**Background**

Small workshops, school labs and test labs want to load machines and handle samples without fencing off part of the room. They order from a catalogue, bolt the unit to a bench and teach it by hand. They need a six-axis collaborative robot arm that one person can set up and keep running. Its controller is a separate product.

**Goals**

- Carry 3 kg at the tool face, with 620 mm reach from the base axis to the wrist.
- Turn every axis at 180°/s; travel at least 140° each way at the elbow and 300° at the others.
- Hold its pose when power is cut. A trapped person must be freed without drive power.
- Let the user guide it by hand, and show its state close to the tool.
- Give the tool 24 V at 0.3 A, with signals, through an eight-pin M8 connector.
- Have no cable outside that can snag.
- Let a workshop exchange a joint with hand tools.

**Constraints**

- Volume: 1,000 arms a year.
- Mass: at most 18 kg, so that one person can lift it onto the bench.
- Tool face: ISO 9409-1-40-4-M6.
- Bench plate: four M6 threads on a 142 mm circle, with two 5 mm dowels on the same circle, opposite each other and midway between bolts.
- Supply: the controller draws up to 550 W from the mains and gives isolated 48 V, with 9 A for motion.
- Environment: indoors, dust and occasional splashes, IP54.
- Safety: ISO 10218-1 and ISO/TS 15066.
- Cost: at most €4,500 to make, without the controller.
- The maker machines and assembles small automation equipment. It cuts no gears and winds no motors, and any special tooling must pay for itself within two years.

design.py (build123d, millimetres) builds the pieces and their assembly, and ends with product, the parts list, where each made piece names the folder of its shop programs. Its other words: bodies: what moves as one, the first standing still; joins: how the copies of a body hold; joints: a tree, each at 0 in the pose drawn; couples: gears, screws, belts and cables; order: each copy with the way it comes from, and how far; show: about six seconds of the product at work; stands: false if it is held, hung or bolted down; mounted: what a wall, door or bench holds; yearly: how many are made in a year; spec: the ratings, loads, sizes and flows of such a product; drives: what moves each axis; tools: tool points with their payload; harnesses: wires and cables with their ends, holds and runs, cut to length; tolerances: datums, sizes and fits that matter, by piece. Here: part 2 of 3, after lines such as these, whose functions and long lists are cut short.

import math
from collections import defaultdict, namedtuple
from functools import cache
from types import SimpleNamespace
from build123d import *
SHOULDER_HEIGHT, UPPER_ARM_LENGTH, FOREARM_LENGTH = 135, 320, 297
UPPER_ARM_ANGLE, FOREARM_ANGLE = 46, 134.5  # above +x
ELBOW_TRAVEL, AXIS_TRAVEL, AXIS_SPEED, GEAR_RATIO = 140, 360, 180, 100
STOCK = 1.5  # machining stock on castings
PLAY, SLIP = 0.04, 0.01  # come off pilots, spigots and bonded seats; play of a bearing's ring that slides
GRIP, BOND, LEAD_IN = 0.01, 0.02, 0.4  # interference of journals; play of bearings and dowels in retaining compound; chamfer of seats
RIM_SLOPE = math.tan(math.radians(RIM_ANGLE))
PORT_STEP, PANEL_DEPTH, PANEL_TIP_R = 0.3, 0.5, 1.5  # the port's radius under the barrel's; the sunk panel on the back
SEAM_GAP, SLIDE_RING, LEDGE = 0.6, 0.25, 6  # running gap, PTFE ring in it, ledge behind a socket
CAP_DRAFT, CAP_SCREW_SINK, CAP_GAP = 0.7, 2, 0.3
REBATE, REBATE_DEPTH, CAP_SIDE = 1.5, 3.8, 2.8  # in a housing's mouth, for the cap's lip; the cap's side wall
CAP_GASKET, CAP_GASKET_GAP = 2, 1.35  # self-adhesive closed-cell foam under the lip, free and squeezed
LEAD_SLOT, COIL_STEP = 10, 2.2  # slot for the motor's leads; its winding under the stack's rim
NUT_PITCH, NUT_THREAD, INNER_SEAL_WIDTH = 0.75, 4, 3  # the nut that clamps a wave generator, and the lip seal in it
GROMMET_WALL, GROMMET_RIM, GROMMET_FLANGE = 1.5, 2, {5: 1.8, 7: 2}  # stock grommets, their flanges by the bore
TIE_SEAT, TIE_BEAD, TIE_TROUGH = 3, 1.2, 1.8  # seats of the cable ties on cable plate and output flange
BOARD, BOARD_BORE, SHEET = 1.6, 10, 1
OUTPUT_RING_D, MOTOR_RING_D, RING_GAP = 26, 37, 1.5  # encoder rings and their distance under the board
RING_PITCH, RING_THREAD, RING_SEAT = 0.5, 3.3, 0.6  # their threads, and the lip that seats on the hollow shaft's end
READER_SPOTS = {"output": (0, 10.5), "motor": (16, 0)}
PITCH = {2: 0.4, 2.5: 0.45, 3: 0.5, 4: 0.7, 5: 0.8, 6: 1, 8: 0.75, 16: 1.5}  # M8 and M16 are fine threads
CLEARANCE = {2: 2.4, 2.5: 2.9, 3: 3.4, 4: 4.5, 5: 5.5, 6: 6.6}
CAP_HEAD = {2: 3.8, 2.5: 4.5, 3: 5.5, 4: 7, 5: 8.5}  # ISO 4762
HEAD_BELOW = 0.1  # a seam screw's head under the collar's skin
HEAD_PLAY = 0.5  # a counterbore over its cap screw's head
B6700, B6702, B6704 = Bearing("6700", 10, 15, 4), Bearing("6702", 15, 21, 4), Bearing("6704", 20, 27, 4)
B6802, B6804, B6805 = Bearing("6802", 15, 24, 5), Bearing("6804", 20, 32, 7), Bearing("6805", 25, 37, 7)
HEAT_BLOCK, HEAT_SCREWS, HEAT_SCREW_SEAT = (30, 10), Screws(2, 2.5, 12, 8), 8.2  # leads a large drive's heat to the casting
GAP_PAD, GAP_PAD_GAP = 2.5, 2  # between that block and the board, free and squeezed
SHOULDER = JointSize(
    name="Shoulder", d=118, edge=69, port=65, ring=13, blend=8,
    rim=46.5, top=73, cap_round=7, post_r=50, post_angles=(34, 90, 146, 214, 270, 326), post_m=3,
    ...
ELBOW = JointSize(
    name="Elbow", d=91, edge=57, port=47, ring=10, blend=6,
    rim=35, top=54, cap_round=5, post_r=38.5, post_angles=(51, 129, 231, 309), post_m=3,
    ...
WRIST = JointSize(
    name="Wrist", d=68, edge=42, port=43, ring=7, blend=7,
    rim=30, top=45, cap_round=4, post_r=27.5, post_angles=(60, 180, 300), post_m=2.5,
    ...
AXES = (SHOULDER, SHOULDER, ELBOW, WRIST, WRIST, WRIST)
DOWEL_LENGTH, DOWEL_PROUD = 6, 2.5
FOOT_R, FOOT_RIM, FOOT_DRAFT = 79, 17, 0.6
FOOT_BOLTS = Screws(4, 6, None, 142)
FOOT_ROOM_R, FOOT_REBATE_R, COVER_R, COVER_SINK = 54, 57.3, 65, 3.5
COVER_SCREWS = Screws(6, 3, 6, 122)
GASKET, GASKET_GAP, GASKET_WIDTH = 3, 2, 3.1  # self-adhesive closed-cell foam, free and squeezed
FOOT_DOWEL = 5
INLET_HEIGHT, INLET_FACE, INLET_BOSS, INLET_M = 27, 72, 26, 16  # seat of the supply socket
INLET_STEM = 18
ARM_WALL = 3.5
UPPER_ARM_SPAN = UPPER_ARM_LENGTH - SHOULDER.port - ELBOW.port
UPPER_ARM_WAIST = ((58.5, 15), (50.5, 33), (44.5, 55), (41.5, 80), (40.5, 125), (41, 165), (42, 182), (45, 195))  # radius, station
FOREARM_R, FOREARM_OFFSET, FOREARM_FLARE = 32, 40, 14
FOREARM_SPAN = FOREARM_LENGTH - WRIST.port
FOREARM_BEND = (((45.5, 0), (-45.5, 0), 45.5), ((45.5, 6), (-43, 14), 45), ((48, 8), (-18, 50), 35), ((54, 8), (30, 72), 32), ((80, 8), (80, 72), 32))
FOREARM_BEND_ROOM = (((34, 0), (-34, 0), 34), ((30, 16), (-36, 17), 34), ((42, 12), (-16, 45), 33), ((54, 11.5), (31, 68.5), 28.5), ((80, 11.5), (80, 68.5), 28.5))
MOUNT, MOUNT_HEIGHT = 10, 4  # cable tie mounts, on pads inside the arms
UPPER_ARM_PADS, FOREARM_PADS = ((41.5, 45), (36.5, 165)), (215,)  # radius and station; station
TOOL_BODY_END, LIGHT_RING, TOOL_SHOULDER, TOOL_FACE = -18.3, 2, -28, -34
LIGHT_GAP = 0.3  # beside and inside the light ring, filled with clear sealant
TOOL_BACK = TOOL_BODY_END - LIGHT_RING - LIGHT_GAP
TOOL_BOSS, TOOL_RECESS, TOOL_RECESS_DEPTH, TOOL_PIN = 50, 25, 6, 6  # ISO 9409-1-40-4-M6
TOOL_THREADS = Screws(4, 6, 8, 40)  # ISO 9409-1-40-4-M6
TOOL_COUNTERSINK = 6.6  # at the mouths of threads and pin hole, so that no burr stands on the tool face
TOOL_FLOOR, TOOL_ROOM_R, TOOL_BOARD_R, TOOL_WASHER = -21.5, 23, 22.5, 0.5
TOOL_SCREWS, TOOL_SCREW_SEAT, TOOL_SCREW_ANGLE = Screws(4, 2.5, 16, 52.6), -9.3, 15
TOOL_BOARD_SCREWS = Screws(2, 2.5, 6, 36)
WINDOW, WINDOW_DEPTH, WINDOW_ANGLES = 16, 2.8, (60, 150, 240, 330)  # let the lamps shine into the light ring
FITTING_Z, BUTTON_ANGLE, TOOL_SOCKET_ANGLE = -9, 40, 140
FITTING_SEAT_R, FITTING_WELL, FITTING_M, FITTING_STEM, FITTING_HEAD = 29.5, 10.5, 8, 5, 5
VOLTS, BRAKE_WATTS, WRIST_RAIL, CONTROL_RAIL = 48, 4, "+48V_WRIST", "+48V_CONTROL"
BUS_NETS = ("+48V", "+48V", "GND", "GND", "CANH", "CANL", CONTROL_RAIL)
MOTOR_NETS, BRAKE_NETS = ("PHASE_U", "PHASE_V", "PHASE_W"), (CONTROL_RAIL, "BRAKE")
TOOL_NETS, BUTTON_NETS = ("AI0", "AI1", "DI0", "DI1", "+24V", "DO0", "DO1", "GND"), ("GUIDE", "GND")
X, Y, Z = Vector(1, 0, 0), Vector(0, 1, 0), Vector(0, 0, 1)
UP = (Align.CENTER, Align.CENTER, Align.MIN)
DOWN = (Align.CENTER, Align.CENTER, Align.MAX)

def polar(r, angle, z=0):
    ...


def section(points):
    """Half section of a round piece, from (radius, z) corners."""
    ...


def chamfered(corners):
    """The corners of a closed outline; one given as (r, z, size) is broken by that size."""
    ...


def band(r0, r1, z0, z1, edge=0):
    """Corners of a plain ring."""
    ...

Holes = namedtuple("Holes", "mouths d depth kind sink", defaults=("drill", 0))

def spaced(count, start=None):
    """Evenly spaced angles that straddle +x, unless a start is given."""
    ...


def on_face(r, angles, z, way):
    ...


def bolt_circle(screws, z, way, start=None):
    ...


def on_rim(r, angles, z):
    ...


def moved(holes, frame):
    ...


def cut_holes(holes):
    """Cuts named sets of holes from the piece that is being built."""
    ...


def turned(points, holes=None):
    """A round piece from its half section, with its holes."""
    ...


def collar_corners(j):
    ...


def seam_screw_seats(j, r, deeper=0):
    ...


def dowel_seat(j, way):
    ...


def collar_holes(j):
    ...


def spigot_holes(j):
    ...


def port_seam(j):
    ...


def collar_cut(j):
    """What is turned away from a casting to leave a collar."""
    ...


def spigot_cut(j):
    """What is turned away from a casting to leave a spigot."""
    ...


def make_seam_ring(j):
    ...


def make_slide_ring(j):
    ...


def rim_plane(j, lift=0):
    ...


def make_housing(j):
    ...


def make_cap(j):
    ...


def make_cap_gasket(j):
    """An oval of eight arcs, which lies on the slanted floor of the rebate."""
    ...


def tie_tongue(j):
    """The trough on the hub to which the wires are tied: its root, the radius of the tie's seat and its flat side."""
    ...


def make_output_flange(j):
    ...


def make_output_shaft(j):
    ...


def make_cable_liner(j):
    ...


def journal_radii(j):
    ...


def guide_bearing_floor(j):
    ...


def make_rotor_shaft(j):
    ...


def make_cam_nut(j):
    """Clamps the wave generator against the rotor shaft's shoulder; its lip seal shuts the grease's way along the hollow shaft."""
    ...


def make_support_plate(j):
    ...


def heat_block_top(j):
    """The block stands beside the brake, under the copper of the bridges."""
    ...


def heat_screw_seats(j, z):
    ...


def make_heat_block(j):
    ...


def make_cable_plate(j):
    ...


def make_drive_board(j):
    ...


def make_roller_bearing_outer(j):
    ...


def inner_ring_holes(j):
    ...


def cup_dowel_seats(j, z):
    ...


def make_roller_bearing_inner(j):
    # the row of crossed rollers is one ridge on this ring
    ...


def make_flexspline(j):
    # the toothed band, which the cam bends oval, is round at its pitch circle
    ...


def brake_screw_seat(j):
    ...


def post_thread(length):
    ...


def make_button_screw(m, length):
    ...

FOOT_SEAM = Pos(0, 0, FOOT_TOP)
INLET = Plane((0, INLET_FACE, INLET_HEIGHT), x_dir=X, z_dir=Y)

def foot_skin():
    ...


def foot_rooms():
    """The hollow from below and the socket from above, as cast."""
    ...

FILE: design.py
def foot_holes():
    return {"floor bolts": Holes(bolt_circle(FOOT_BOLTS, 0, -1), CLEARANCE[FOOT_BOLTS.m], FOOT_RIM + 1),
            "floor dowels": Holes(on_face(FOOT_BOLTS.circle / 2, (0, 180), 0, -1), FOOT_DOWEL, 8, "ream"),
            "cover screws": Holes(bolt_circle(COVER_SCREWS, COVER_SINK, -1), COVER_SCREWS.m, COVER_SCREWS.length, "tap"),
            "socket seat": Holes([INLET.offset(7)], INLET_BOSS - 1, 7, "flat"),
            "socket thread": Holes([INLET], INLET_M, INLET_FACE - FOOT_ROOM_R + 3, "tap through"),
            **moved(collar_holes(SHOULDER), FOOT_SEAM)}


def make_foot():
    with BuildPart() as foot:
        add(foot_skin())
        add(foot_rooms()[0], mode=Mode.SUBTRACT)
        split(bisect_by=Plane.XY)
        Cylinder(COVER_R + 0.5, COVER_SINK, align=UP, mode=Mode.SUBTRACT)
        Cylinder(FOOT_REBATE_R, COVER_SINK + GASKET_GAP, align=UP, mode=Mode.SUBTRACT)
        add(collar_cut(SHOULDER).moved(FOOT_SEAM), mode=Mode.SUBTRACT)
        cut_holes(foot_holes())
    return foot.part


def make_foot_cover():
    with BuildPart() as cover:
        Cylinder(COVER_R, SHEET, align=UP)
        with Locations(*bolt_circle(COVER_SCREWS, 0, 1)):
            Hole(CLEARANCE[COVER_SCREWS.m] / 2)
    return cover.part


def foot_gasket_radii():
    return FOOT_REBATE_R - 0.3 - GASKET_WIDTH, FOOT_REBATE_R - 0.3


def make_foot_gasket():
    return turned(band(*foot_gasket_radii(), 0, GASKET))


def make_supply_socket():
    with BuildPart() as socket:
        with BuildSketch():
            RegularPolygon(9, 6, major_radius=False)
        extrude(amount=3)
        Cylinder(8.5, 12, align=UP)
        Cylinder(INLET_M / 2, INLET_STEM, align=DOWN)
        with Locations((0, 0, 4)):
            Cylinder(7, 8, align=UP, mode=Mode.SUBTRACT)
            with PolarLocations(4, 6):
                Cylinder(0.75, 6, align=UP)
    return socket.part


# ================================================================ upper arm, in the frame of its lower seam
UPPER_ARM_TOP_SEAM = Plane((0, 0, UPPER_ARM_SPAN), x_dir=X, z_dir=-Z).location
UPPER_ARM_MOUNTS = [Plane((-r, 0, z), x_dir=Z, z_dir=X) for r, z in UPPER_ARM_PADS]


def make_tie_mount():
    with BuildPart() as mount:
        Box(MOUNT, MOUNT, 1.2, align=UP)
        Box(6, 4, MOUNT_HEIGHT, align=UP)
        with Locations((0, 0, 1.2)):
            Box(3.2, MOUNT, 1.6, align=UP, mode=Mode.SUBTRACT)
    return mount.part


def leave_pads(seats):
    """Takes the tie mounts' pads out of the hollow that is being built."""
    with Locations(*seats):
        Box(MOUNT + 1, MOUNT + 1, 6, align=DOWN, mode=Mode.SUBTRACT)


def upper_arm_skin(beyond=STOCK):
    (low_r, low), (high_r, high) = UPPER_ARM_WAIST[0], UPPER_ARM_WAIST[-1]
    start, end = -SHOULDER.port_sink - beyond, UPPER_ARM_SPAN + ELBOW.port_sink + beyond
    low_step, high_step = SHOULDER.ring - STOCK, UPPER_ARM_SPAN - ELBOW.ring + STOCK
    with BuildPart() as skin:
        with BuildSketch(Plane.XZ):
            with BuildLine():
                Spline(*UPPER_ARM_WAIST)
                Polyline((high_r, high), (high_r, high_step), (ELBOW.socket_r + STOCK, high_step + 2), (ELBOW.socket_r + STOCK, end), (0, end), (0, start),
                         (SHOULDER.socket_r + STOCK, start), (SHOULDER.socket_r + STOCK, low_step - 2), (low_r, low_step), (low_r, low))
            make_face()
        revolve(axis=Axis.Z)
    return skin.part


def upper_arm_room():
    waist = [(r - ARM_WALL, z) for r, z in UPPER_ARM_WAIST[1:-1]]
    low_r, high_r, end = SHOULDER.flange_bore / 2, ELBOW.flange_bore / 2, UPPER_ARM_SPAN + 10
    with BuildPart() as room:
        with BuildSketch(Plane.XZ):
            with BuildLine():
                Spline(*waist)
                Polyline(waist[-1], (waist[-1][0], waist[-1][1] + 6), (high_r, UPPER_ARM_SPAN - ELBOW.ring), (high_r, end), (0, end), (0, -10), (low_r, -10),
                         (low_r, SHOULDER.ring - 2), (low_r + 5, SHOULDER.ring + 8), waist[0])
            make_face()
        revolve(axis=Axis.Z)
        leave_pads(UPPER_ARM_MOUNTS)
    return room.part


def upper_arm_holes():
    return {**spigot_holes(SHOULDER.at_port), **moved(spigot_holes(ELBOW.at_port), UPPER_ARM_TOP_SEAM)}


def make_upper_arm():
    with BuildPart() as arm:
        add(upper_arm_skin())
        add(upper_arm_room(), mode=Mode.SUBTRACT)
        add(spigot_cut(SHOULDER.at_port), mode=Mode.SUBTRACT)
        add(spigot_cut(ELBOW.at_port).moved(UPPER_ARM_TOP_SEAM), mode=Mode.SUBTRACT)
        cut_holes(upper_arm_holes())
    return arm.part


# ================================================================ forearm, in the frame of the elbow's seam; it runs along +x
FOREARM_END_SEAM = Plane((FOREARM_SPAN, 0, -FOREARM_OFFSET), x_dir=Z, z_dir=-X).location
FOREARM_TUBE = FOREARM_SPAN - FOREARM_BEND[-1][0][0]
FOREARM_MOUNTS = [Plane((x, 0, 1 + ARM_WALL - FOREARM_R - FOREARM_OFFSET), x_dir=X) for x in FOREARM_PADS]


def bend(rows):
    """A smooth quarter bend between two circles, in two mirrored halves."""
    halves = [Face.make_bezier_surface([[(a[0], 0, -a[1]), (a[0], 2 * w * side, -a[1]), (b[0], 2 * w * side, -b[1]), (b[0], 0, -b[1])] for a, b, w in rows],
                                       [[1, 1 / 3, 1 / 3, 1]] * len(rows)) for side in (1, -1)]
    arcs = ShapeList(e for half in halves for e in half.edges() if e.bounding_box().size.Y > 1).sort_by(Axis.X)
    return Solid(Shell(halves + [Face(Wire(arcs[:2])), Face(Wire(arcs[2:]))]))


def forearm_skin(beyond=STOCK):
    j, lip = WRIST, WRIST.r - PORT_STEP
    with BuildPart() as skin:
        add(bend(FOREARM_BEND))
        Cylinder(ELBOW.r, ELBOW.ring - SEAM_GAP + beyond, align=UP)
        add(turned([(0, -j.sink - beyond), (j.socket_r + STOCK, -j.sink - beyond), (j.socket_r + STOCK, j.ring - STOCK - 2), (lip, j.ring - STOCK), (lip, j.ring + 1),
                    (FOREARM_R, j.ring + FOREARM_FLARE), (FOREARM_R, FOREARM_TUBE), (0, FOREARM_TUBE)]).moved(FOREARM_END_SEAM))
    return skin.part


def forearm_room():
    j, r, end_r = ELBOW, FOREARM_R - ARM_WALL, WRIST.flange_bore / 2
    with BuildPart() as room:
        add(bend(FOREARM_BEND_ROOM))
        with Locations((0, 0, STOCK - j.sink)):
            Cylinder(j.socket_r - STOCK, j.ring + 8, align=UP)
        add(turned([(0, -10), (end_r, -10), (end_r, WRIST.ring + 1), (r, WRIST.ring + FOREARM_FLARE), (r, FOREARM_TUBE), (0, FOREARM_TUBE)]).moved(FOREARM_END_SEAM))
        leave_pads(FOREARM_MOUNTS)
    return room.part


def forearm_holes():
    return {**collar_holes(ELBOW), **moved(spigot_holes(WRIST), FOREARM_END_SEAM)}


def make_forearm():
    with BuildPart() as arm:
        add(forearm_skin())
        add(forearm_room(), mode=Mode.SUBTRACT)
        add(collar_cut(ELBOW), mode=Mode.SUBTRACT)
        add(spigot_cut(WRIST).moved(FOREARM_END_SEAM), mode=Mode.SUBTRACT)
        cut_holes(forearm_holes())
    return arm.part


# ================================================================ tool end
def tool_body_section():
    j, spigot = WRIST, WRIST.socket_r - PLAY / 2
    return chamfered([(TOOL_ROOM_R, TOOL_FLOOR), (spigot, TOOL_FLOOR, 0.3), (spigot, TOOL_BODY_END), (j.r, TOOL_BODY_END, 0.2), (j.r, 0, 0.2), *collar_corners(j), (TOOL_ROOM_R, -j.sink)])


def fitting_seats(r=FITTING_SEAT_R):
    return on_rim(r, (BUTTON_ANGLE, TOOL_SOCKET_ANGLE), FITTING_Z)


def tool_dowel_seat(way):
    return on_face(TOOL_SCREWS.circle / 2, [0], TOOL_FLOOR, way)


def tool_body_holes():
    j, m = WRIST, TOOL_SCREWS.m
    return {"screw wells": Holes(bolt_circle(TOOL_SCREWS, -j.sink, 1, TOOL_SCREW_ANGLE), CAP_HEAD[m] + HEAD_PLAY, -j.sink - TOOL_SCREW_SEAT, "flat"),
            "screws": Holes(bolt_circle(TOOL_SCREWS, TOOL_FLOOR, -1, TOOL_SCREW_ANGLE), CLEARANCE[m], TOOL_SCREW_SEAT - TOOL_FLOOR + 0.5),
            "flange dowel": Holes(tool_dowel_seat(-1), SHOULDER.dowel + BOND, DOWEL_PROUD + 0.5, "ream"),
            "fitting wells": Holes(fitting_seats(j.r), FITTING_WELL, j.r - FITTING_SEAT_R, "flat"),
            "fitting threads": Holes(fitting_seats(), FITTING_M, FITTING_SEAT_R - TOOL_ROOM_R + 1, "tap through"),
            **collar_holes(j)}


def make_tool_body():
    with BuildPart() as body:
        revolve(section(tool_body_section()), Axis.Z)
        with BuildSketch(Plane.XY.offset(TOOL_FLOOR)):
            for angle in WINDOW_ANGLES:
                Rectangle(WRIST.r, WINDOW, rotation=angle, align=(Align.MIN, Align.CENTER))
        extrude(amount=WINDOW_DEPTH, mode=Mode.SUBTRACT)
        cut_holes(tool_body_holes())
    return body.part


def tool_flange_section():
    j, boss, floor = WRIST, TOOL_BOSS / 2, TOOL_FACE + TOOL_RECESS_DEPTH
    return chamfered([(0, floor), (TOOL_RECESS / 2, floor), (TOOL_RECESS / 2, TOOL_FACE, 0.8), (boss, TOOL_FACE, 0.8), (boss, TOOL_SHOULDER), (j.r, TOOL_SHOULDER, 1.8),
                      (j.r, TOOL_BACK, 0.2), (j.socket_r, TOOL_BACK, 0.2), (j.socket_r, TOOL_FLOOR), (0, TOOL_FLOOR)])


def tool_flange_holes():
    return {"tool threads": Holes(bolt_circle(TOOL_THREADS, TOOL_FACE, -1), TOOL_THREADS.m, TOOL_THREADS.length, "tap", TOOL_COUNTERSINK),
            "tool pin": Holes(on_face(TOOL_THREADS.circle / 2, [0], TOOL_FACE, -1), TOOL_PIN, 7, "ream", TOOL_COUNTERSINK),
            "body screws": Holes(bolt_circle(TOOL_SCREWS, TOOL_FLOOR, 1, TOOL_SCREW_ANGLE), TOOL_SCREWS.m, 4.5, "tap"),
            "body dowel": Holes(tool_dowel_seat(1), SHOULDER.dowel + BOND, DOWEL_LENGTH - DOWEL_PROUD, "ream"),
            "board screws": Holes(bolt_circle(TOOL_BOARD_SCREWS, TOOL_FLOOR, 1), TOOL_BOARD_SCREWS.m, 5, "tap")}


def make_tool_flange():
    return turned(tool_flange_section(), tool_flange_holes())


def make_light_ring():
    return turned(band(WRIST.socket_r + LIGHT_GAP, WRIST.r, 0, LIGHT_RING))


def make_tool_board():
    with BuildPart() as board:
        Cylinder(TOOL_BOARD_R, BOARD, align=UP)
        with Locations(*bolt_circle(TOOL_BOARD_SCREWS, 0, 1)):
            Hole(TOOL_BOARD_SCREWS.m / 2 + 0.1)
    return board.part


def make_board_washer():
    return turned(band(1.35, 3, 0, TOOL_WASHER))


def fitting_shell():
    """A threaded stem and a head with two notches for a pin spanner."""
    with BuildPart() as shell:
        revolve(section(chamfered([(0, -FITTING_STEM), (FITTING_M / 2, -FITTING_STEM, 0.4), (FITTING_M / 2, 0), (4.8, 0), (4.8, FITTING_HEAD, 0.3), (0, FITTING_HEAD)])), Axis.Z)
        with Locations((4.8, 0, FITTING_HEAD), (-4.8, 0, FITTING_HEAD)):
            Box(2, 1.2, 1, align=DOWN, mode=Mode.SUBTRACT)
    return shell.part


def make_tool_socket():
    with BuildPart() as socket:
        add(fitting_shell())
        revolve(section(band(2.7, FITTING_M / 2, 0.5, FITTING_HEAD)), Axis.Z, mode=Mode.SUBTRACT)
        with Locations((0, 0, FITTING_HEAD), *[polar(1.7, a, FITTING_HEAD) for a in spaced(7)]):
            Hole(0.35, 3)
    return socket.part


def make_guiding_button():
    with BuildPart() as button:
        add(fitting_shell())
        Cylinder(2.7, FITTING_HEAD + 0.6, align=UP)
        fillet(button.edges().sort_by(Axis.Z)[-1], 0.5)
    return button.part


# ================================================================ where the joints stand
UPPER_ARM_WAY, FOREARM_WAY = X.rotate(Axis.Y, -UPPER_ARM_ANGLE), X.rotate(Axis.Y, -FOREARM_ANGLE)
WRIST_PITCH = WRIST.port - WRIST.z_seam
J1 = Plane(Z * SHOULDER_HEIGHT, x_dir=-Y, z_dir=Z)
J2 = Plane(J1.origin - Y * (SHOULDER.port - SHOULDER.z_seam), x_dir=UPPER_ARM_WAY, z_dir=-Y)
J3 = Plane(J2.origin + UPPER_ARM_WAY * UPPER_ARM_LENGTH, x_dir=-UPPER_ARM_WAY, z_dir=-Y)
J4 = Plane(J3.origin + FOREARM_WAY * FOREARM_LENGTH + Y * (FOREARM_OFFSET - ELBOW.z_seam), x_dir=-FOREARM_WAY, z_dir=Y)
J5 = Plane(J4.origin - Y * WRIST_PITCH, x_dir=Y, z_dir=-Z)
J6 = Plane(J5.origin + Z * WRIST_PITCH, x_dir=-Z, z_dir=X)
FRAMES = [joint.location for joint in (J1, J2, J3, J4, J5, J6)]
PORTS = [frame * port_seam(j) for frame, j in zip(FRAMES, AXES)]
FOREARM = Plane(J3.origin - Y * ELBOW.z_seam, x_dir=FOREARM_WAY, z_dir=-Y).location
TOOL = Plane(J6.origin + X * WRIST.z_seam, x_dir=Z, z_dir=X).location
OUTPUTS = [FOOT_SEAM, PORTS[0], FOREARM, PORTS[4], PORTS[5], TOOL]  # the seam in which each output flange sits
AXIS_NAMES = ("base", "shoulder", "elbow", "wrist 1", "wrist 2", "wrist 3")
LINKS = ("foot", "shoulder link", "upper arm", "forearm", "wrist link 1", "wrist link 2", "tool end")
HOUSING_LINK, OUTPUT_LINK = (1, 2, 2, 3, 4, 5), (0, 1, 3, 4, 5, 6)  # the first two joints turn their own housings

PLACES, BODIES, JOINS = defaultdict(list), {link: [] for link in LINKS}, []


def place(piece, where, body):
    """Notes one more copy of a piece, and gives its name."""
    PLACES[piece].append(where)
    name = f"{piece}-{len(PLACES[piece])}"
    BODIES.setdefault(body, []).append(name)
    return name


def copies(piece, shape):
    return [where * shape for where in PLACES[piece]]


def point(frame, *p):
    return [round(v, 4) for v in (frame * Pos(Vector(*p))).position]


def way(frame, direction):
    return [round(v, 6) for v in (frame * Pos(direction)).position - frame.position]


def put(names, frame, direction=Z, travel=30):
    return {"put": [names] if isinstance(names, str) else names, "from": way(frame, direction), "travel": travel}


def group(name, first, *steps):
    return {"group": name, "steps": [{"put": [first] if isinstance(first, str) else first}, *steps]}


def screw_in(piece, frame, seats, body):
    names = [place(piece, frame * seat.location, body) for seat in seats]
    return put(names, frame, seats[0].z_dir, 90)


def build_joint(k):
    """Places the pieces of one joint. Gives their names, and the steps that build the joint on the bench."""
    j, frame, axis, n = AXES[k], FRAMES[k], AXIS_NAMES[k], {}
    out = OUTPUTS[k] * Pos(0, 0, -j.z_seam)
    fixed, moving, rotor = LINKS[HOUSING_LINK[k]], LINKS[OUTPUT_LINK[k]], f"{axis} rotor"

    def one(piece, body, z=0, where=frame, key=None):
        n[key or piece] = place(f"{j.name} {piece}", where * Pos(0, 0, z), body)
        return n[key or piece]

    def bearing(key, z, piece="rotor bearing", outer=fixed, inner=rotor):
        return [one(f"{piece} outer ring", outer, z, key=f"{key} outer"), one(f"{piece} inner ring", inner, z, key=f"{key} inner")]

    def from_cap(names):
        return put(names, frame, Z, j.d + 20)

    def from_output(names):
        return put(names, frame, -Z, j.d + 20)

    def posts(piece, z):
        return screw_in(f"{j.name} {piece}", frame, on_face(j.post_r, j.post_angles, z, 1), fixed)

    def cooling():
        if j is WRIST:  # its board loses under half a watt
            return []
        block, pad = one("heat block", fixed), place("Thermal gap pad", frame * Pos(heat_block_top(j)), fixed)
        JOINS.append([pad, block, "glue"])
        return [from_cap(block), screw_in("Heat block screw, thread lock", frame, heat_screw_seats(j, j.z_posts + HEAT_SCREW_SEAT), fixed), from_cap(pad)]

    readers = [place("Encoder reader", frame * Pos(*spot, j.z_board), fixed) for spot in READER_SPOTS.values()]
    dowels = [place(dowel_name(j), out * seat.location, moving) for seat in cup_dowel_seats(j, j.z_cup - DOWEL_LENGTH / 2)]
    # the hub screws are of class 12.9, tightened on degreased faces to 9 N m (M5), 4.5 N m (M4) and 2 N m (M3)
    hub_screw, rim_screw = f"{j.name} hub screw, thread lock", f"{j.name} rim screw, thread lock"
    steps = [
        group(f"{axis} rotor set", one("rotor shaft", rotor), from_cap(one("motor rotor", rotor)), from_output(bearing("front", j.z_front_bearing)),
              from_cap(bearing("rear", j.z_rear_bearing, "rotor bearing" if j.rear is j.front else "rear rotor bearing")),
              from_cap(bearing("guide", guide_bearing_floor(j), "guide bearing", rotor, moving))),
        group(f"{axis} nut set", one("cam nut", rotor), from_output(one("inner lip seal", rotor, where=frame * Pos(0, 0, j.z_inner_seal) * Rot(180, 0, 0)))),
        group(f"{axis} cup set", [one("crossed roller bearing outer ring", fixed), one("crossed roller bearing inner ring", moving, where=out)],
              from_output(one("output lip seal", fixed, j.z_output + 2)), from_cap(dowels), from_cap(one("flexspline", moving, where=out)),
              screw_in(hub_screw, out, bolt_circle(j.cup_screws, j.z_cup + j.boss_length, 1, 0), moving)),
        group(f"{axis} flange set", one("output flange", moving, where=OUTPUTS[k]), from_cap(one("hollow output shaft", moving, where=out)),
              from_cap(one("cable liner", moving, where=out)), fit_dowel(j, OUTPUTS[k], n["output flange"], moving)),
        group(f"{axis} board set", one("drive board", fixed, j.z_board), from_output(readers)),
        group(f"{axis} joint", one("housing", fixed),
              from_cap(one("rotor lip seal", fixed, where=frame * Pos(0, 0, j.z_web + j.seal_width) * Rot(180, 0, 0))),
              from_cap(one("motor stator", fixed)), from_cap(f"@{axis} rotor set"),
              from_cap(one("wave washer", fixed, j.z_rear_bearing + j.rear.width)), from_cap(one("bearing support plate", fixed)), posts("lower post", j.z_posts),
              from_output(one("wave generator", rotor)), from_output(f"@{axis} nut set"),  # with thread lock, the shaft held by its rear flat
              from_output(one("circular spline", fixed)), screw_in(rim_screw, frame, bolt_circle(j.gear_screws, j.z_web - j.ring_gear_width, -1), fixed),
              # the rotor is turned slowly while the cup slides over the cam; an even drag twice a turn shows a centred mesh
              from_output(f"@{axis} cup set"), screw_in(rim_screw, frame, bolt_circle(j.roller_screws, j.z_roller_flange, -1), fixed),
              # a fitting cone over the hollow shaft's thread opens the inner seal's lip
              from_output(f"@{axis} flange set"), screw_in(hub_screw, out, bolt_circle(j.flange_screws, j.z_flange, -1), moving),
              from_cap([one("brake", fixed), one("brake disc", rotor)]),
              screw_in(f"{j.name} brake screw, thread lock", frame, bolt_circle(j.brake_screws, brake_screw_seat(j), 1), fixed),
              from_cap(one("motor encoder ring", rotor)), from_cap(one("output encoder ring", moving, where=out)), *cooling(),
              from_cap(f"@{axis} board set"), posts("upper post", j.z_board + BOARD),
              from_cap(one("cable plate", fixed, j.z_cable_plate)), posts("upper post", j.z_cable_plate + SHEET), from_cap(one("grommet", fixed, j.z_cable_plate + SHEET)))]
    # the front bearing takes the wave generator's thrust both ways: its pressed ring has retaining compound too
    # anaerobic flange sealant inside the screw circles closes the grease chamber where the roller bearing lies on housing and output flange
    # the hollow shaft's bond in its flange sets only after the guide bearing has centred it
    JOINS.extend([n[a], n[b], how] for a, b, how in (
        ("motor stator", "housing", "glue"), ("motor rotor", "rotor shaft", "glue"), ("front outer", "housing", "glue"), ("front inner", "rotor shaft", "press"),
        ("rear inner", "rotor shaft", "press"), ("rotor lip seal", "housing", "press"), ("output lip seal", "crossed roller bearing outer ring", "press"),
        ("inner lip seal", "cam nut", "press"), ("hollow output shaft", "output flange", "glue"), ("cable liner", "hollow output shaft", "glue"),
        ("guide outer", "rotor shaft", "glue")))
    JOINS.extend([reader, n["drive board"], "solder"] for reader in readers)
    JOINS.extend([dowel, n["crossed roller bearing inner ring"], "glue"] for dowel in dowels)
    return n, steps


def dowel_name(j):
    return "Small dowel" if j.dowel == WRIST.dowel else "Large dowel"


def fit_dowel(j, seam, spigot, body):
    dowel = place(dowel_name(j), seam * dowel_seat(j, 1)[0].location * Pos(0, 0, -DOWEL_PROUD), body)
    JOINS.append([dowel, spigot, "glue"])
    return put(dowel, seam, -Z)


def fit_mounts(frame, seats, arm, body):
    mounts = [place("Cable tie mount", frame * seat.location, body) for seat in seats]
    JOINS.extend([mount, arm, "glue"] for mount in mounts)
    return [{"put": [mount], "path": [way(frame, seat.z_dir * 20), way(frame, seat.x_dir * 200)]} for mount, seat in zip(mounts, seats)]


def close_seam(j, seam, body):
    """The radial screws, then the rubber ring stretched over them."""
    screws = [screw_in(f"{j.name} seam screw, thread lock", seam, [seat], body) | {"travel": 15} for seat in seam_screw_seats(j, j.collar_r - HEAD_BELOW)]
    return [*screws, {"put": [place(f"{j.name} seam ring", seam, body)], "in_place": "opened"}]


def fit_slide_ring(k, direction):
    j = AXES[k]
    return put(place(f"{j.name} slide ring", OUTPUTS[k] * Pos(0, 0, j.ring - SEAM_GAP), LINKS[OUTPUT_LINK[k]]), OUTPUTS[k], direction)


def close_cap(k):
    j, frame, body = AXES[k], FRAMES[k], LINKS[HOUSING_LINK[k]]
    gasket = place(f"{j.name} cap gasket", frame * rim_plane(j, -REBATE_DEPTH).location * Pos((CAP_GASKET / 2 - REBATE_DEPTH) * RIM_SLOPE, 0, 0), body)
    cap = place(f"{j.name} cap", frame, body)
    JOINS.append([gasket, NAMES[k]["housing"], "glue"])
    return [put(gasket, frame, Z, 60), put(cap, frame, Z, 60),
            screw_in("Small sealing screw" if j is WRIST else "Large sealing screw", frame, on_face(j.post_r, j.post_angles, j.top - CAP_SCREW_SINK, 1), body)]


def close_foot():
    gasket, cover = place("Foot gasket", Pos(0, 0, COVER_SINK), "foot"), place("Foot cover", Pos(0, 0, COVER_SINK - SHEET), "foot")
    JOINS.append([gasket, cover, "glue"])
    return [group("foot cover set", cover, put(gasket, Location())), put("@foot cover set", Location(), -Z),
            screw_in("Foot cover screw", Location(), bolt_circle(COVER_SCREWS, COVER_SINK - SHEET, -1), "foot")]


def build_tool_end():
    body, board_z = LINKS[-1], TOOL_FLOOR + TOOL_WASHER
    button, socket = fitting_seats()
    flange, ring, shell = place("Tool flange", TOOL, body), place("Light ring", TOOL * Pos(0, 0, TOOL_BACK), body), place("Tool body", TOOL, body)
    dowel = place("Large dowel", TOOL * tool_dowel_seat(-1)[0].location * Pos(0, 0, -DOWEL_PROUD), body)
    JOINS.extend([[dowel, flange, "glue"], [ring, flange, "glue"]])  # the sealant bonds the ring to the body too
    return group("tool set", flange, put(dowel, TOOL),
                 screw_in("Board washer", TOOL, bolt_circle(TOOL_BOARD_SCREWS, TOOL_FLOOR, 1), body), put(place("Tool board", TOOL * Pos(0, 0, board_z), body), TOOL),
                 screw_in("Tool board screw, thread lock", TOOL, bolt_circle(TOOL_BOARD_SCREWS, board_z + BOARD, 1), body),
                 put(ring, TOOL), put(shell, TOOL), screw_in("Tool body screw, thread lock", TOOL, bolt_circle(TOOL_SCREWS, TOOL_SCREW_SEAT, 1, TOOL_SCREW_ANGLE), body),
                 screw_in("Guiding button", TOOL, [button], body), screw_in("Tool socket", TOOL, [socket], body))


NAMES, BENCH = zip(*[build_joint(k) for k in range(len(AXES))])
ORDER = [
    *[step for steps in BENCH for step in steps], build_tool_end(),
    group("upper arm set", place("Upper arm", PORTS[1], "upper arm"), fit_dowel(SHOULDER.at_port, PORTS[1], "Upper arm-1", "upper arm"),
          fit_dowel(ELBOW.at_port, PORTS[2], "Upper arm-1", "upper arm"), *fit_mounts(PORTS[1], UPPER_ARM_MOUNTS, "Upper arm-1", "upper arm")),
    group("forearm set", place("Forearm", FOREARM, "forearm"), fit_dowel(WRIST, PORTS[3], "Forearm-1", "forearm"), *fit_mounts(FOREARM, FOREARM_MOUNTS, "Forearm-1", "forearm")),
    {"put": [place("Foot", Location(), "foot")]}, screw_in("Supply socket", Location(), [INLET], "foot"),
    fit_slide_ring(0, Z), put("@base joint", FOOT_SEAM), *close_seam(SHOULDER, FOOT_SEAM, "foot"), *close_foot(),
    fit_slide_ring(1, Z), put("@shoulder joint", PORTS[0]), *close_seam(SHOULDER, PORTS[0], "shoulder link"),
    put("@upper arm set", PORTS[1]), *close_seam(SHOULDER, PORTS[1], "upper arm"),
    put("@elbow joint", PORTS[2], -Z), *close_seam(ELBOW, PORTS[2], "upper arm"),
    fit_slide_ring(2, -Z), put("@forearm set", FOREARM, -Z), *close_seam(ELBOW, FOREARM, "forearm"),
    put("@wrist 1 joint", PORTS[3], -Z), *close_seam(WRIST, PORTS[3], "forearm"),
    fit_slide_ring(3, -Z), put("@wrist 2 joint", PORTS[4], -Z), *close_seam(WRIST, PORTS[4], "wrist link 1"),
    fit_slide_ring(4, -Z), put("@wrist 3 joint", PORTS[5], -Z), *close_seam(WRIST, PORTS[5], "wrist link 2"),
    fit_slide_ring(5, -Z), put("@tool set", TOOL, -Z), *close_seam(WRIST, TOOL, "tool end"),
    *[step for k in range(len(AXES)) for step in close_cap(k)]]

# ================================================================ wiring
# Rails. Two rails of isolated 48 V come from the controller's cabinet through the supply socket, each behind its own contacts and fast fuse.
#   The socket's shell earths the foot; the links have no earth wire.
#   The motor rail, fused at 10 A, feeds the bridges and the tool board, which makes 24 V 0.4 A and 3.3 V. The controller plans its moves within
#   the supply's 9 A, so peak torque is had only below full speed. Two AWG20 wires a pole bear 10.7 A and their contacts 12 A; beyond the
#   3.5 A fuse on the elbow's board two AWG26 wires and their contacts bear 4 A.
#   The control rail, 0.7 A and fused at 1.5 A, feeds the brakes and each drive board's converters: 12 V for the gate drivers, 3.3 V for the logic.
# Stop. The button on the pendant opens both rails. No motor can feed the control rail, so at any speed the gates go dead and all six brakes close.
#   To free someone, a hold-to-run button closes the control rail alone and releases a chosen brake in short pulses: the arm is moved by hand, with no drive power.
#   In a blackout a battery in the controller feeds the control rail, only while that button is held.
# Bus. Seven wires (two for each pole of the motor rail, CAN FD pair, control rail) go from the socket through each hollow shaft and from board to board:
#   J1 toward the port, J2 toward the bore. In a shaft they lie loose, so that each twists by itself between a tie on the cable plate and one on the
#   output flange: at most 2460 degrees a metre for AWG20 and 3950 for AWG26, within what these fine-stranded wires bear. In the links they are laid up.
#   A joint's bus is threaded, tied and tested on the bench; its far plug is led through the next port as that seam is closed.
#   A drive board comes out under its cap, once the contacts are drawn from the bore plug.
# Motors. Each hangs by its own leads on J3 of its joint's board, a bridge of six MOSFETs. At 0.14 N m an ampere and 70% in the gear, rated and peak
#   torque take 6.8 and 13.3 A at base and shoulder, 3.6 and 7.1 A at the elbow, 1.1 and 3.6 A in the wrist; a phase's contacts bear 20, 10 and 4 A.
# Brakes. Each hangs by its own leads on J4 of that board, a low-side switch with a diode.
# Encoders. Both readers of a joint are soldered under its board, each on an SPI port of its microcontroller. The position loop runs on the motor's ring,
#   whose errors the gear divides by 100; the output's ring, calibrated against it, tells which turn the motor is on. Board and controller each keep
#   the joint's turn in lasting memory; if they differ, the arm stays braked until the wires' twist is looked at under the cap.
# Tool end. The tool socket's leads go to J2 of the tool board, the guiding button's to J3; the ring's lamps are on the board.
SUPPLY_AMPS, TOOL_AMPS, CONTROL_AMPS, GEAR_EFFICIENCY = 9, 0.3, 0.12, 0.7  # the control rail's current is for each joint
DRIVE_AMPS = [j.rated * math.radians(AXIS_SPEED) / GEAR_EFFICIENCY / VOLTS for j in AXES]
BUS_AMPS = [min(SUPPLY_AMPS, round(TOOL_AMPS + sum(DRIVE_AMPS[k:]), 1)) for k in range(len(AXES) + 1)]
BUS_GAUGES = 3 * [(20, 22)] + 4 * [(26, 26)]  # the motor rail's wires, and the others
SOCKET_REFS = {"port": "J1", "bore": "J2", "motor": "J3", "brake": "J4"}


def plug(k, socket, **when):
    """A bore plug's housing goes on after threading."""
    return {"board": NAMES[k]["drive board"], "ref": SOCKET_REFS[socket], "fitted_in_place": socket == "bore", **when}


def leads(on, frame, at, out, row, pitch):
    return {"on": on, "by": "lead", "at": point(frame, at), "out": way(frame, out), "row": way(frame, row), "pitch": pitch}


def run(*stations, **cover):
    """Stations are (name, end or hold), free lengths and points."""
    return stations, cover


def harness(name, after, runs, wires):
    """Runs that follow each other from one end to the other; wires are (net, size and colour, amps), pin to pin."""
    first, *holds, last = [s for stations, _ in runs for s in stations if isinstance(s, tuple)]
    return {"name": name, "after": after, "ends": dict((first, last)), "holds": dict(holds),
            "runs": [{"via": [s[0] if isinstance(s, tuple) else s for s in stations], **cover} for stations, cover in runs],
            "wires": [[net, f"{first[0]}.{pin}", f"{last[0]}.{pin}", size, amps] for pin, (net, size, amps) in enumerate(wires, 1)]}


def bundle_radius(j):
    return 2 if j is SHOULDER else 1.4


def flange_tie(k):
    j, seam = AXES[k], OUTPUTS[k]
    return "flange", {"tie": NAMES[k]["output flange"], "at": point(seam, j.cable_r - 0.1 - bundle_radius(j), 0, tie_tongue(j)[0] - TIE_SEAT / 2), "along": way(seam, Z)}


def through_bore(k):
    """From a board's bore socket to the tie on the cable plate, then through grommet and hollow shaft to the tie on the flange."""
    j, frame = AXES[k], FRAMES[k]
    tie = {"tie": NAMES[k]["cable plate"], "at": point(frame, polar(*j.tie_at, j.z_cable_plate + SHEET + bundle_radius(j) + 0.1)), "along": way(frame, polar(1, j.tie_at[1]))}
    return run(("bore", plug(k, "bore")), j.wire_lengths["bore"], ("plate", tie), j.wire_lengths["shaft"],
               *[point(frame, 0, 0, z) for z in (j.z_cable_plate, 0, j.z_output)], flange_tie(k))


def into_port(k, **when):
    """Up past a board's flat to its port socket."""
    j, frame = AXES[k], FRAMES[k]
    x, y = min(j.board_flat + 8, j.mouth_r - 3.5), j.sockets["port"][1]
    return [point(frame, max(x, j.stator / 2 + 8), y / 2, j.z_posts), point(frame, x, 0.8 * y, j.z_board), (f"port{k + 1}", plug(k, "port", **when))]


def tied(mount, j, **when):
    seat = PLACES["Cable tie mount"][mount - 1]
    return f"tie{mount}", {"tie": f"Cable tie mount-{mount}", "at": point(seat, 0, 0, MOUNT_HEIGHT + bundle_radius(j)), "along": way(seat, X), **when}


def laid_up(*stations):
    return run(*stations, cover="twisted")

def bus(k, after, *runs, nets=BUS_NETS):
    power, data = (f"AWG{gauge} PTFE flex" for gauge in BUS_GAUGES[k])
    sizes = 2 * [f"{power} red"] + 2 * [f"{power} black"] + [f"{data} {colour}" for colour in ("yellow", "green", "orange")]
    amps = 4 * [BUS_AMPS[k] / 2] + [0.05, 0.05, round(CONTROL_AMPS * (len(AXES) - k), 2)]
    return harness(f"Bus to {(*AXIS_NAMES, 'tool')[k]}", after, runs, zip(nets, sizes, amps))


def joint_leads(k):
    j, frame, n = AXES[k], FRAMES[k], NAMES[k]
    x, angle = min(j.board_flat + 6, j.mouth_r - 3.5), -24
    motor = run(("stator", leads(n["motor stator"], frame, (j.stator / 2 - COIL_STEP, 0, j.z_stack + j.stack + j.winding / 2), X, Y, 1 if j is WRIST else 1.5)),
                j.wire_lengths["motor"], point(frame, max(x, j.stator / 2 + 7), -3, j.z_posts), point(frame, x, j.sockets["motor"][1], j.z_board),
                ("drive", plug(k, "motor", after=n["grommet"])))
    brake = run(("coil", leads(n["brake"], frame, polar(j.brake / 2, angle, j.z_shaft_end - 3), polar(1, angle), polar(1, angle + 90), 1.2)), j.wire_lengths["brake"],
                point(frame, x - 1, j.sockets["brake"][1] + 5, j.z_board), ("drive", plug(k, "brake")))
    phases = [(net, f"AWG{j.gauge} PTFE {colour}", j.amps / j.phase_leads) for net, colour in zip(MOTOR_NETS, ("brown", "black", "grey")) for _ in range(j.phase_leads)]
    return [harness(f"Motor leads, {AXIS_NAMES[k]}", n["motor stator"], [motor], phases),
            harness(f"Brake leads, {AXIS_NAMES[k]}", n["grommet"], [brake], [(net, "AWG26 PTFE blue", round(BRAKE_WATTS / VOLTS, 2)) for net in BRAKE_NETS])]


def fitting_leads(name, seat, loop, ref, nets, colours, amps):
    """Long enough for the housing to go on above the tool body's mouth; the slack lies in a loop."""
    end = leads(f"{name}-1", TOOL * seat.location, (0, 0, -FITTING_STEM), -Z, Y, 0.85)
    return harness(f"{name} leads", "Tool socket-1", [run(("fitting", end), 42, point(TOOL, *loop), ("board", {"board": "Tool board-1", "ref": ref, "fitted_in_place": True}))],
                   [(net, f"AWG28 PTFE {colour}", amps) for net, colour in zip(nets, colours)])


HARNESSES = [
    bus(0, "Shoulder seam ring-1", through_bore(0), laid_up(flange_tie(0), 70, ("inlet", leads("Supply socket-1", INLET.location, (0, 0, -INLET_STEM), -Z, X, 2)))),
    bus(1, NAMES[1]["grommet"], through_bore(1), laid_up(flange_tie(1), 90, *into_port(0, after="Shoulder seam ring-2"))),
    bus(2, "Cable tie mount-2", laid_up(("port2", plug(1, "port", after="Shoulder seam ring-3")), 130, *into_port(1)[1::-1], tied(1, SHOULDER), 125, tied(2, SHOULDER), 110,
                                        *into_port(2, after="Elbow seam ring-1"))),
    bus(3, NAMES[2]["grommet"], through_bore(2), laid_up(flange_tie(2), 240, point(FOREARM, 30, 0, -FOREARM_OFFSET), tied(3, ELBOW, after="Elbow seam ring-2"), 95,
                                                         *into_port(3, after="Wrist seam ring-1")), nets=(*2 * [f"{WRIST_RAIL}>{BUS_NETS[0]}"], *BUS_NETS[2:])),
    bus(4, NAMES[3]["grommet"], through_bore(3), laid_up(flange_tie(3), 62, *into_port(4, after="Wrist seam ring-2"))),
    bus(5, NAMES[4]["grommet"], through_bore(4), laid_up(flange_tie(4), 62, *into_port(5, after="Wrist seam ring-3"))),
    bus(6, NAMES[5]["grommet"], through_bore(5), run(flange_tie(5), 65, point(TOOL, 2, -12, -14), point(TOOL, 12, -14, -12), point(TOOL, 19, -3, -8),
                                                     ("tool", {"board": "Tool board-1", "ref": "J1"})), nets=BUS_NETS[:-1]),
    *[each for k in range(len(AXES)) for each in joint_leads(k)],
    fitting_leads("Guiding button", fitting_seats()[0], (-4, 13, -13), "J3", BUTTON_NETS, ("white", "black"), 0.01),
    fitting_leads("Tool socket", fitting_seats()[1], (-18, -6, -11), "J2", TOOL_NETS, ("white", "brown", "green", "yellow", "grey", "pink", "blue", "red"), 0.4)]

# ================================================================ parts list
WHITE, GREEN = "#f0f1f2 paint", "#66bf3c plastic"


def made(name, material, finish, **more):
    return {name: {"folder": name.lower().replace(" ", "_"), "material": material, "finish": finish, **more}}


def bought(what, material, finish, grams, **more):
    return {"bought": what, "material": material, "finish": finish, "grams": grams, **more}


def standard(norm, screws):
    return {"bought": f"{norm} M{screws.m}x{screws.length}"}


def thread(male, m, start, end, pitch=None):
    return {"male": male, "d": m, "pitch": pitch or PITCH[m], "from": list(start), "to": list(end)}


def shaft_threads(j):
    """Diameter, pitch, end and length of the fine threads for cam nut and encoder rings; each runs on two pitches past its nut."""
    nut, ring = NUT_THREAD + 2 * NUT_PITCH, RING_THREAD + 2 * RING_PITCH
    return {"nut": (j.seat, NUT_PITCH, j.z_nose, nut), "motor ring": (j.rear_seat, RING_PITCH, j.z_shaft_end, -ring), "output ring": (j.tube, RING_PITCH, j.z_tube_end, -ring)}


def bearing_entries(piece, b):
    if b in (B6802, B6804, B6805):
        entry = {"bought": f"BEARING {b.name}"}
    else:
        clearance = ", clearance C3" if b is B6704 else ""  # its thin inner ring is pressed on and runs warm
        entry = bought(f"thin section ball bearing {b.name}, {b.bore} x {b.d} x {b.width}{clearance}, shielded, greased for life", "bearing steel", "bright steel",
                       round((b.d ** 2 - b.bore ** 2) * b.width / 500, 1))
    return {f"{piece} outer ring": entry, f"{piece} inner ring": entry}


def fast_seal_entry(shaft, bore, width):
    """The gear multiplies the drag of a seal on the rotor: both seals take 3.4 N m at the shoulder, 2 at the elbow and 1.3 in a wrist."""
    return bought(f"low-friction rotary shaft seal {shaft} x {bore} x {width}, nbr, lip without spring, drag under {shaft ** 2 / 25000:g} N m", "rubber NBR", "black rubber", 1.5)


def post_entry(j, length, stud):
    return bought(f"male-female hexagon standoff M{j.post_m} x {length:g} + {stud}, {j.post_flats} across flats, steel, locking patch", "free-cutting steel 11SMnPb30", "zinc steel",
                  round(length * j.post_flats ** 2 / 150, 1),
                  threads=[thread(True, j.post_m, Z * -0.5, Z * -stud), thread(False, j.post_m, Z * length, Z * (length - post_thread(length)))])


def sealing_screw_entry(j):  # the O-rings of these screws, of the sockets and of the button are left out
    return bought(f"button head sealing screw M{j.post_m} x {j.cap_screw}, O-ring under the head, locking patch", "stainless steel 304", "stainless steel",
                  round(j.cap_screw * j.post_m ** 2 / 125, 1), threads=[thread(True, j.post_m, Z * -0.5, Z * -j.cap_screw)])


# Hollow gear sets, roller bearings, slim brakes, encoder rings, standoffs and the motors' windings are made to order; their masses are estimates.
# Grams of circular spline, flexspline, wave generator, roller bearing's outer and inner ring, stator, rotor, brake, brake disc
GRAMS = {SHOULDER: (180, 60, 160, 410, 260, 270, 112, 215, 14), ELBOW: (105, 36, 80, 220, 145, 138, 54, 105, 11), WRIST: (42, 18, 27, 95, 52, 83, 33, 68, 8)}


def joint_pieces(j):
    spline, cup, cam, outer, inner, stator, rotor, brake, disc = GRAMS[j]
    gear = f"strain wave reducer, hollow cup component set {j.gear}, {GEAR_RATIO} to 1, high torque type"
    roller = f"bolted crossed roller bearing {j.tube + 1} x {j.roller_d} x {j.z_ledge - j.z_output:g}, rollers on {j.roller_circle}"
    motor = f"frameless torque motor {j.stator} x {j.stack}, bore {j.drum}, {j.motor_torque} N m, {VOLTS} V, wound for 3000 rpm"
    brakes = f"slim spring-applied brake {j.brake_torque} N m, {VOLTS} V {BRAKE_WATTS} W, bore {j.rear_seat}, {j.brake} x {j.brake_length}"
    tapped = [thread(False, h.d, m.origin, m.origin - m.z_dir * h.depth) for h in inner_ring_holes(j).values() for m in h.mouths]
    fine = {name: thread(True, m, Z * end, Z * (end + length), pitch) for name, (m, pitch, end, length) in shaft_threads(j).items()}
    hole = j.grommet_bore + 2 * GROMMET_WALL
    units = {
        "circular spline": bought(gear, "cast iron", "grey steel", spline), "flexspline": bought(gear, "alloy steel", "bright steel", cup),
        "wave generator": bought(gear, "bearing steel", "bright steel", cam),
        "crossed roller bearing outer ring": bought(roller, "bearing steel", "bright steel", outer),
        "crossed roller bearing inner ring": bought(roller, "bearing steel", "bright steel", inner, threads=tapped),
        "motor stator": bought(motor, "electrical steel and copper", "copper", stator), "motor rotor": bought(motor, "steel and NdFeB", "nickel", rotor),
        "brake": bought(brakes, "mild steel S235", "zinc steel", brake), "brake disc": bought(brakes, "steel hub with linings", "black linings", disc),
        **bearing_entries("rotor bearing", j.front), **bearing_entries("guide bearing", j.guide), **({} if j.rear is j.front else bearing_entries("rear rotor bearing", j.rear)),
        "rotor lip seal": fast_seal_entry(j.front.bore, j.seal, j.seal_width), "inner lip seal": fast_seal_entry(j.tube, j.inner_seal, INNER_SEAL_WIDTH),
        "output lip seal": bought(f"rotary shaft seal {j.land} x {j.output_seal} x {j.output_seal_width}, nbr", "rubber NBR", "black rubber", 3),
        "wave washer": bought(f"wave spring washer for bearing {j.rear.name}, free height 2.2, 40 N", "spring steel", "bright steel", 0.35, flexible=True),
        "motor encoder ring": bought(f"magnetic encoder ring {MOTOR_RING_D}, hub M{j.rear_seat} x {RING_PITCH}, 18 bit", "stainless steel 430", "black magnetic track on steel", 14,
                                     threads=[thread(False, j.rear_seat, Z * (j.z_shaft_end - RING_THREAD), Z * j.z_shaft_end, RING_PITCH)]),
        "output encoder ring": bought(f"magnetic encoder ring {OUTPUT_RING_D}, hub M{j.tube} x {RING_PITCH}, absolute 19 bit", "stainless steel 430", "black magnetic track on steel", 6,
                                      threads=[thread(False, j.tube, Z * (j.z_tube_end - RING_THREAD), Z * j.z_tube_end, RING_PITCH)]),
        "grommet": bought(f"rubber grommet for {'an' if hole == 8 else 'a'} {hole:g} mm hole, {hole:g} x {j.grommet_bore}, {SHEET} mm panel", "rubber", "black rubber", 0.65 if j is SHOULDER else 0.48),
        "lower post": post_entry(j, j.z_board - j.z_posts, j.post_stud), "upper post": post_entry(j, j.upper_post, j.upper_stud),
        "hub screw, thread lock": standard("ISO4762", j.cup_screws), "rim screw, thread lock": standard("ISO4762", j.gear_screws),
        "brake screw, thread lock": standard("ISO4762", j.brake_screws), "seam screw, thread lock": standard("ISO10642", j.seam_screws)}
    pieces = {f"{j.name} {name}": entry for name, entry in units.items()}
    for name, material, finish in (
            ("housing", "aluminium A356", WHITE), ("cap", "PC-ABS", GREEN), ("cap gasket", "foam", GREEN), ("seam ring", "silicone", GREEN),
            ("slide ring", "PTFE", "white plastic"), ("output flange", "aluminium 7075-T6", "aluminium"), ("bearing support plate", "aluminium 6061-T6", "aluminium"),
            ("cable liner", "PA6", "white plastic"), ("cable plate", "aluminium 5052-H32", "aluminium"), ("drive board", "FR4", "green")):
        pieces |= made(f"{j.name} {name}", material, finish)
    pieces |= made(f"{j.name} hollow output shaft", "stainless steel 420", "stainless steel", threads=[fine["output ring"]])
    pieces |= made(f"{j.name} rotor shaft", "steel C45", "blackened steel", threads=[fine["nut"], fine["motor ring"]])
    pieces |= made(f"{j.name} cam nut", "free-cutting steel 11SMnPb30", "blackened steel", threads=[thread(False, j.seat, Z * j.z_cam, Z * j.z_inner_seal, NUT_PITCH)])
    return pieces if j is WRIST else pieces | made(f"{j.name} heat block", "aluminium 6061-T6", "aluminium")


PIECES = {  # the A356 castings are heat treated to T6 before they are machined
    **joint_pieces(SHOULDER), **joint_pieces(ELBOW), **joint_pieces(WRIST),
    **made("Foot", "aluminium A356", WHITE), **made("Upper arm", "aluminium A356", WHITE), **made("Forearm", "aluminium A356", WHITE),
    **made("Foot cover", "aluminium 5052-H32", "aluminium"), **made("Foot gasket", "foam", GREEN), **made("Tool body", "aluminium 6061-T6", "anodised aluminium"),
    **made("Tool flange", "aluminium 6061-T6", "anodised aluminium"), **made("Light ring", "acrylic", "#3fd4f5 plastic"), **made("Tool board", "FR4", "green"),
    "Cable tie mount": bought(f"cable tie mount {MOUNT} x {MOUNT}, for ties 2.5 wide", "PA6", "white plastic", 0.2),
    "Thermal gap pad": bought(f"soft thermal gap pad {HEAT_BLOCK[0]} x {HEAT_BLOCK[1]} x {GAP_PAD}, insulating, self-adhesive", "silicone", "grey rubber", 2),
    "Heat block screw, thread lock": standard("ISO4762", HEAT_SCREWS),
    "Encoder reader": bought("off-axis magnetic encoder reader chip, SPI, DFN 5 x 5", "epoxy", "black plastic", 0.1),
    "Supply socket": bought("circular connector M17, panel socket M16 x 1.5 with O-ring and potted leads, 2 power pins 60 V 14 A with two leads each, 3 signal pins, earth pin on its shell",
                            "brass", "nickel", 26, threads=[thread(True, INLET_M, Z * -1, Z * -INLET_STEM)]),
    "Tool socket": bought("circular connector M8, 8 pins, panel socket with O-ring and potted leads, 30 V, 1.5 A", "brass", "nickel", 3, threads=[thread(True, FITTING_M, Z * -0.5, Z * -FITTING_STEM)]),
    "Guiding button": bought("sealed push button 8 mm with leads, 24 V, 0.1 A", "stainless steel 304", "stainless steel", 3, threads=[thread(True, FITTING_M, Z * -0.5, Z * -FITTING_STEM)]),
    "Large dowel": {"bought": f"ISO2338 {SHOULDER.dowel}x{DOWEL_LENGTH}"}, "Small dowel": {"bought": f"ISO2338 {WRIST.dowel}x{DOWEL_LENGTH}"},
    "Large sealing screw": sealing_screw_entry(SHOULDER), "Small sealing screw": sealing_screw_entry(WRIST), "Foot cover screw": standard("ISO7380", COVER_SCREWS),
    "Tool body screw, thread lock": standard("ISO4762", TOOL_SCREWS), "Tool board screw, thread lock": standard("ISO7380", TOOL_BOARD_SCREWS), "Board washer": {"bought": "NYLON M2.5"}}


def round_fit(frame, r, z, size, position=0.03, ra=0.8):
    return {"at": point(frame, polar(r, 10, z)), "size": size, "position": position, "ra": ra}


def face_fit(frame, r, z, band=0.05):
    return {"at": point(frame, polar(r, 10, z)), "place": band}


def drawing(general, seat, pilot, *others):
    """Datum A is the face on which the piece seats, B its pilot."""
    return {"general": f"ISO 2768-{general}", "datums": [seat["at"], pilot["at"]], "features": [seat, pilot, *others]}


def collar_fits(j, seam):
    return [face_fit(seam, j.socket_r - 2, -j.sink), round_fit(seam, j.socket_r, 0.5 - j.sink, "H7", 0.05, 1.6), face_fit(seam, j.collar_r - 1, j.ring - SEAM_GAP)]


def spigot_fits(j, seam):
    return [face_fit(seam, j.socket_r - 2, -j.sink), round_fit(seam, j.spigot_r, 1 - j.sink, "h7", 0.05, 1.6)]


def fits(j):
    """The seats, and the faces that set the seam's and the encoders' gaps; each band counts from the size as drawn."""
    own, floor, (front_r, rear_r) = Location(), j.flange_web - j.sink, journal_radii(j)
    drawings = {
        "housing": drawing(
            "mK", face_fit(own, j.roller_d / 2 - 0.7, j.z_ledge), round_fit(own, j.ring_gear / 2, j.z_web - 2, "H7"), round_fit(own, j.roller_d / 2, j.z_ledge - 2, "H7", 0.02),
            round_fit(own, j.seal / 2, j.z_web + 2, "H8"), round_fit(own, (j.front.d + BOND) / 2, j.z_front_bearing + 2, "JS7", 0.015), round_fit(own, j.stator / 2, j.z_stack + 2, "H7", 0.015),
            face_fit(own, j.r - 1, -j.edge), face_fit(own, j.front.d / 2 - 0.7, j.z_front_bearing), face_fit(Rot(0, 0, 90), j.stator / 2 + 2, j.z_deck),
            *collar_fits(j.at_port, port_seam(j))),
        "rotor shaft": drawing(
            "fH", face_fit(own, front_r + 0.6, j.z_front_bearing + j.front.width), round_fit(own, front_r, j.z_front_bearing + 2, "js5", 0.01, 0.4),
            round_fit(own, rear_r, j.z_rear_bearing + 2, "js5", 0.01, 0.4), round_fit(Rot(0, 0, 90), j.seat / 2 - 0.01, j.z_web - 2, "js6", 0.02),
            round_fit(Rot(0, 0, 90), j.rear_seat / 2 - 0.01, j.z_brake + 2, "h7"), round_fit(own, (j.drum - PLAY) / 2, j.z_stack + 2, "h7"),
            round_fit(own, (j.guide.d + BOND) / 2, j.z_shaft_end - 2, "JS7", 0.02), face_fit(Rot(0, 0, 90), j.rear_seat / 2 - 0.7, j.z_shaft_end)),
        "bearing support plate": drawing(
            "mK", face_fit(own, j.stator / 2 + 1, j.z_deck), round_fit(own, (j.stator - PLAY) / 2, j.z_deck - 1, "js7"),
            round_fit(own, (j.rear.d + SLIP) / 2, j.z_rear_bearing + 2, "H7", 0.02), face_fit(own, j.stator / 2, j.z_posts)),
        "output flange": drawing(
            "mK", face_fit(own, j.land / 2 - 1, floor), round_fit(own, j.land / 2, floor + 0.4, "H7"), round_fit(own, (j.tube + BOND) / 2, -j.sink, "H7"),
            face_fit(own, j.tube / 2 - 0.5, 1 - j.sink - j.flange_hub), *spigot_fits(j, own)),
        "hollow output shaft": drawing(
            "fH", face_fit(own, j.tube / 2 - 0.5, j.z_flange_hub + 1), round_fit(own, (j.tube - SLIP) / 2, 0, "js5", ra=0.4), face_fit(own, j.tube / 2 - 0.5, j.z_tube_end)),
        "cam nut": drawing("mK", face_fit(own, j.seat / 2 + 1, j.z_cam, 0.1), round_fit(own, j.inner_seal / 2, j.z_inner_seal - 1, "H8", 0.05, 1.6))}
    return {f"{j.name} {piece}": entry for piece, entry in drawings.items()}


TOLERANCES = {
    **fits(SHOULDER), **fits(ELBOW), **fits(WRIST),
    "Foot": drawing("mK", *collar_fits(SHOULDER, FOOT_SEAM), face_fit(Location(), FOOT_R - 3, 0, 0.1)),
    "Upper arm": drawing("mK", *spigot_fits(SHOULDER.at_port, Location()), *spigot_fits(ELBOW.at_port, UPPER_ARM_TOP_SEAM)),
    "Forearm": drawing("mK", *collar_fits(ELBOW, Location()), *spigot_fits(WRIST.at_port, FOREARM_END_SEAM)),
    "Tool body": drawing("mK", *collar_fits(WRIST, Location()), round_fit(Location(), WRIST.spigot_r, TOOL_FLOOR + 1, "h7")),
    "Tool flange": drawing("mK", face_fit(Location(), TOOL_BOSS / 2 - 10, TOOL_FACE), round_fit(Location(), TOOL_RECESS / 2, TOOL_FACE + 3, "H7"),  # ISO 9409-1
                           round_fit(Location(), TOOL_BOSS / 2, TOOL_FACE + 3, "h8"), round_fit(Pos(TOOL_THREADS.circle / 2, 0, 0), TOOL_PIN / 2, TOOL_FACE + 3, "H7", 0.05),
                           round_fit(Location(), WRIST.socket_r, TOOL_FLOOR + 0.4, "H7"))}

ELBOW_BEND = FOREARM_ANGLE - UPPER_ARM_ANGLE
HINGES, COUPLES, DRIVES = [], [], []
for k, (j, frame, axis, n) in enumerate(zip(AXES, FRAMES, AXIS_NAMES, NAMES)):
    travel = [-ELBOW_TRAVEL - ELBOW_BEND, ELBOW_TRAVEL - ELBOW_BEND] if j is ELBOW else [-AXIS_TRAVEL, AXIS_TRAVEL]
    HINGES += [{"name": axis, "type": "hinge", "on": LINKS[k], "moves": LINKS[k + 1], "at": point(frame, 0, 0, j.z_rollers), "axis": way(frame, Z), "range": travel,
                "holds_by": [n["flexspline"], n["circular spline"]]},  # their teeth hold the axis while the brake holds the rotor
               {"name": f"{axis} rotor", "type": "hinge", "on": LINKS[HOUSING_LINK[k]], "moves": f"{axis} rotor", "at": point(frame, 0, 0, j.z_stack), "axis": way(frame, Z)}]
    COUPLES.append({"follows": f"{axis} rotor", "drive": axis, "ratio": GEAR_RATIO if HOUSING_LINK[k] > k else -GEAR_RATIO,
                    "between": [n["wave generator"], n["circular spline" if HOUSING_LINK[k] > k else "flexspline"]], "unit": True})
    DRIVES.append({"joint": axis, "by": [n["motor stator"], n["motor rotor"]], "rated": j.rated, "peak": j.peak, "speed": AXIS_SPEED, "brake": True})

if __name__ == "__main__":
    assembly = Compound(children=[
        *copies("Foot", make_foot()),  # Foot
        *copies("Foot cover", make_foot_cover()),  # Foot cover
        *copies("Foot gasket", make_foot_gasket()),  # Foot gasket
        *copies("Foot cover screw", make_button_screw(COVER_SCREWS.m, COVER_SCREWS.length)),  # Foot cover screw
        *copies("Supply socket", make_supply_socket()),  # Supply socket
        *copies("Upper arm", make_upper_arm()),  # Upper arm
        *copies("Forearm", make_forearm()),  # Forearm
        *copies("Cable tie mount", make_tie_mount()),  # Cable tie mount
        *copies("Shoulder housing", make_housing(SHOULDER)),  # Shoulder housing
        *copies("Shoulder cap", make_cap(SHOULDER)),  # Shoulder cap
        *copies("Shoulder cap gasket", make_cap_gasket(SHOULDER)),  # Shoulder cap gasket
        *copies("Shoulder seam ring", make_seam_ring(SHOULDER)),  # Shoulder seam ring
        *copies("Shoulder slide ring", make_slide_ring(SHOULDER)),  # Shoulder slide ring
        *copies("Shoulder output flange", make_output_flange(SHOULDER)),  # Shoulder output flange
        *copies("Shoulder hollow output shaft", make_output_shaft(SHOULDER)),  # Shoulder hollow output shaft
        *copies("Shoulder cable liner", make_cable_liner(SHOULDER)),  # Shoulder cable liner
        *copies("Shoulder rotor shaft", make_rotor_shaft(SHOULDER)),  # Shoulder rotor shaft
        *copies("Shoulder cam nut", make_cam_nut(SHOULDER)),  # Shoulder cam nut
        *copies("Shoulder heat block", make_heat_block(SHOULDER)),  # Shoulder heat block
        *copies("Shoulder bearing support plate", make_support_plate(SHOULDER)),  # Shoulder bearing support plate
        *copies("Shoulder cable plate", make_cable_plate(SHOULDER)),  # Shoulder cable plate
        *copies("Shoulder drive board", make_drive_board(SHOULDER)),  # Shoulder drive board
        *copies("Shoulder crossed roller bearing outer ring", make_roller_bearing_outer(SHOULDER)),  # Shoulder crossed roller bearing outer ring
        *copies("Shoulder crossed roller bearing inner ring", make_roller_bearing_inner(SHOULDER)),  # Shoulder crossed roller bearing inner ring
        *copies("Shoulder flexspline", make_flexspline(SHOULDER)),  # Shoulder flexspline
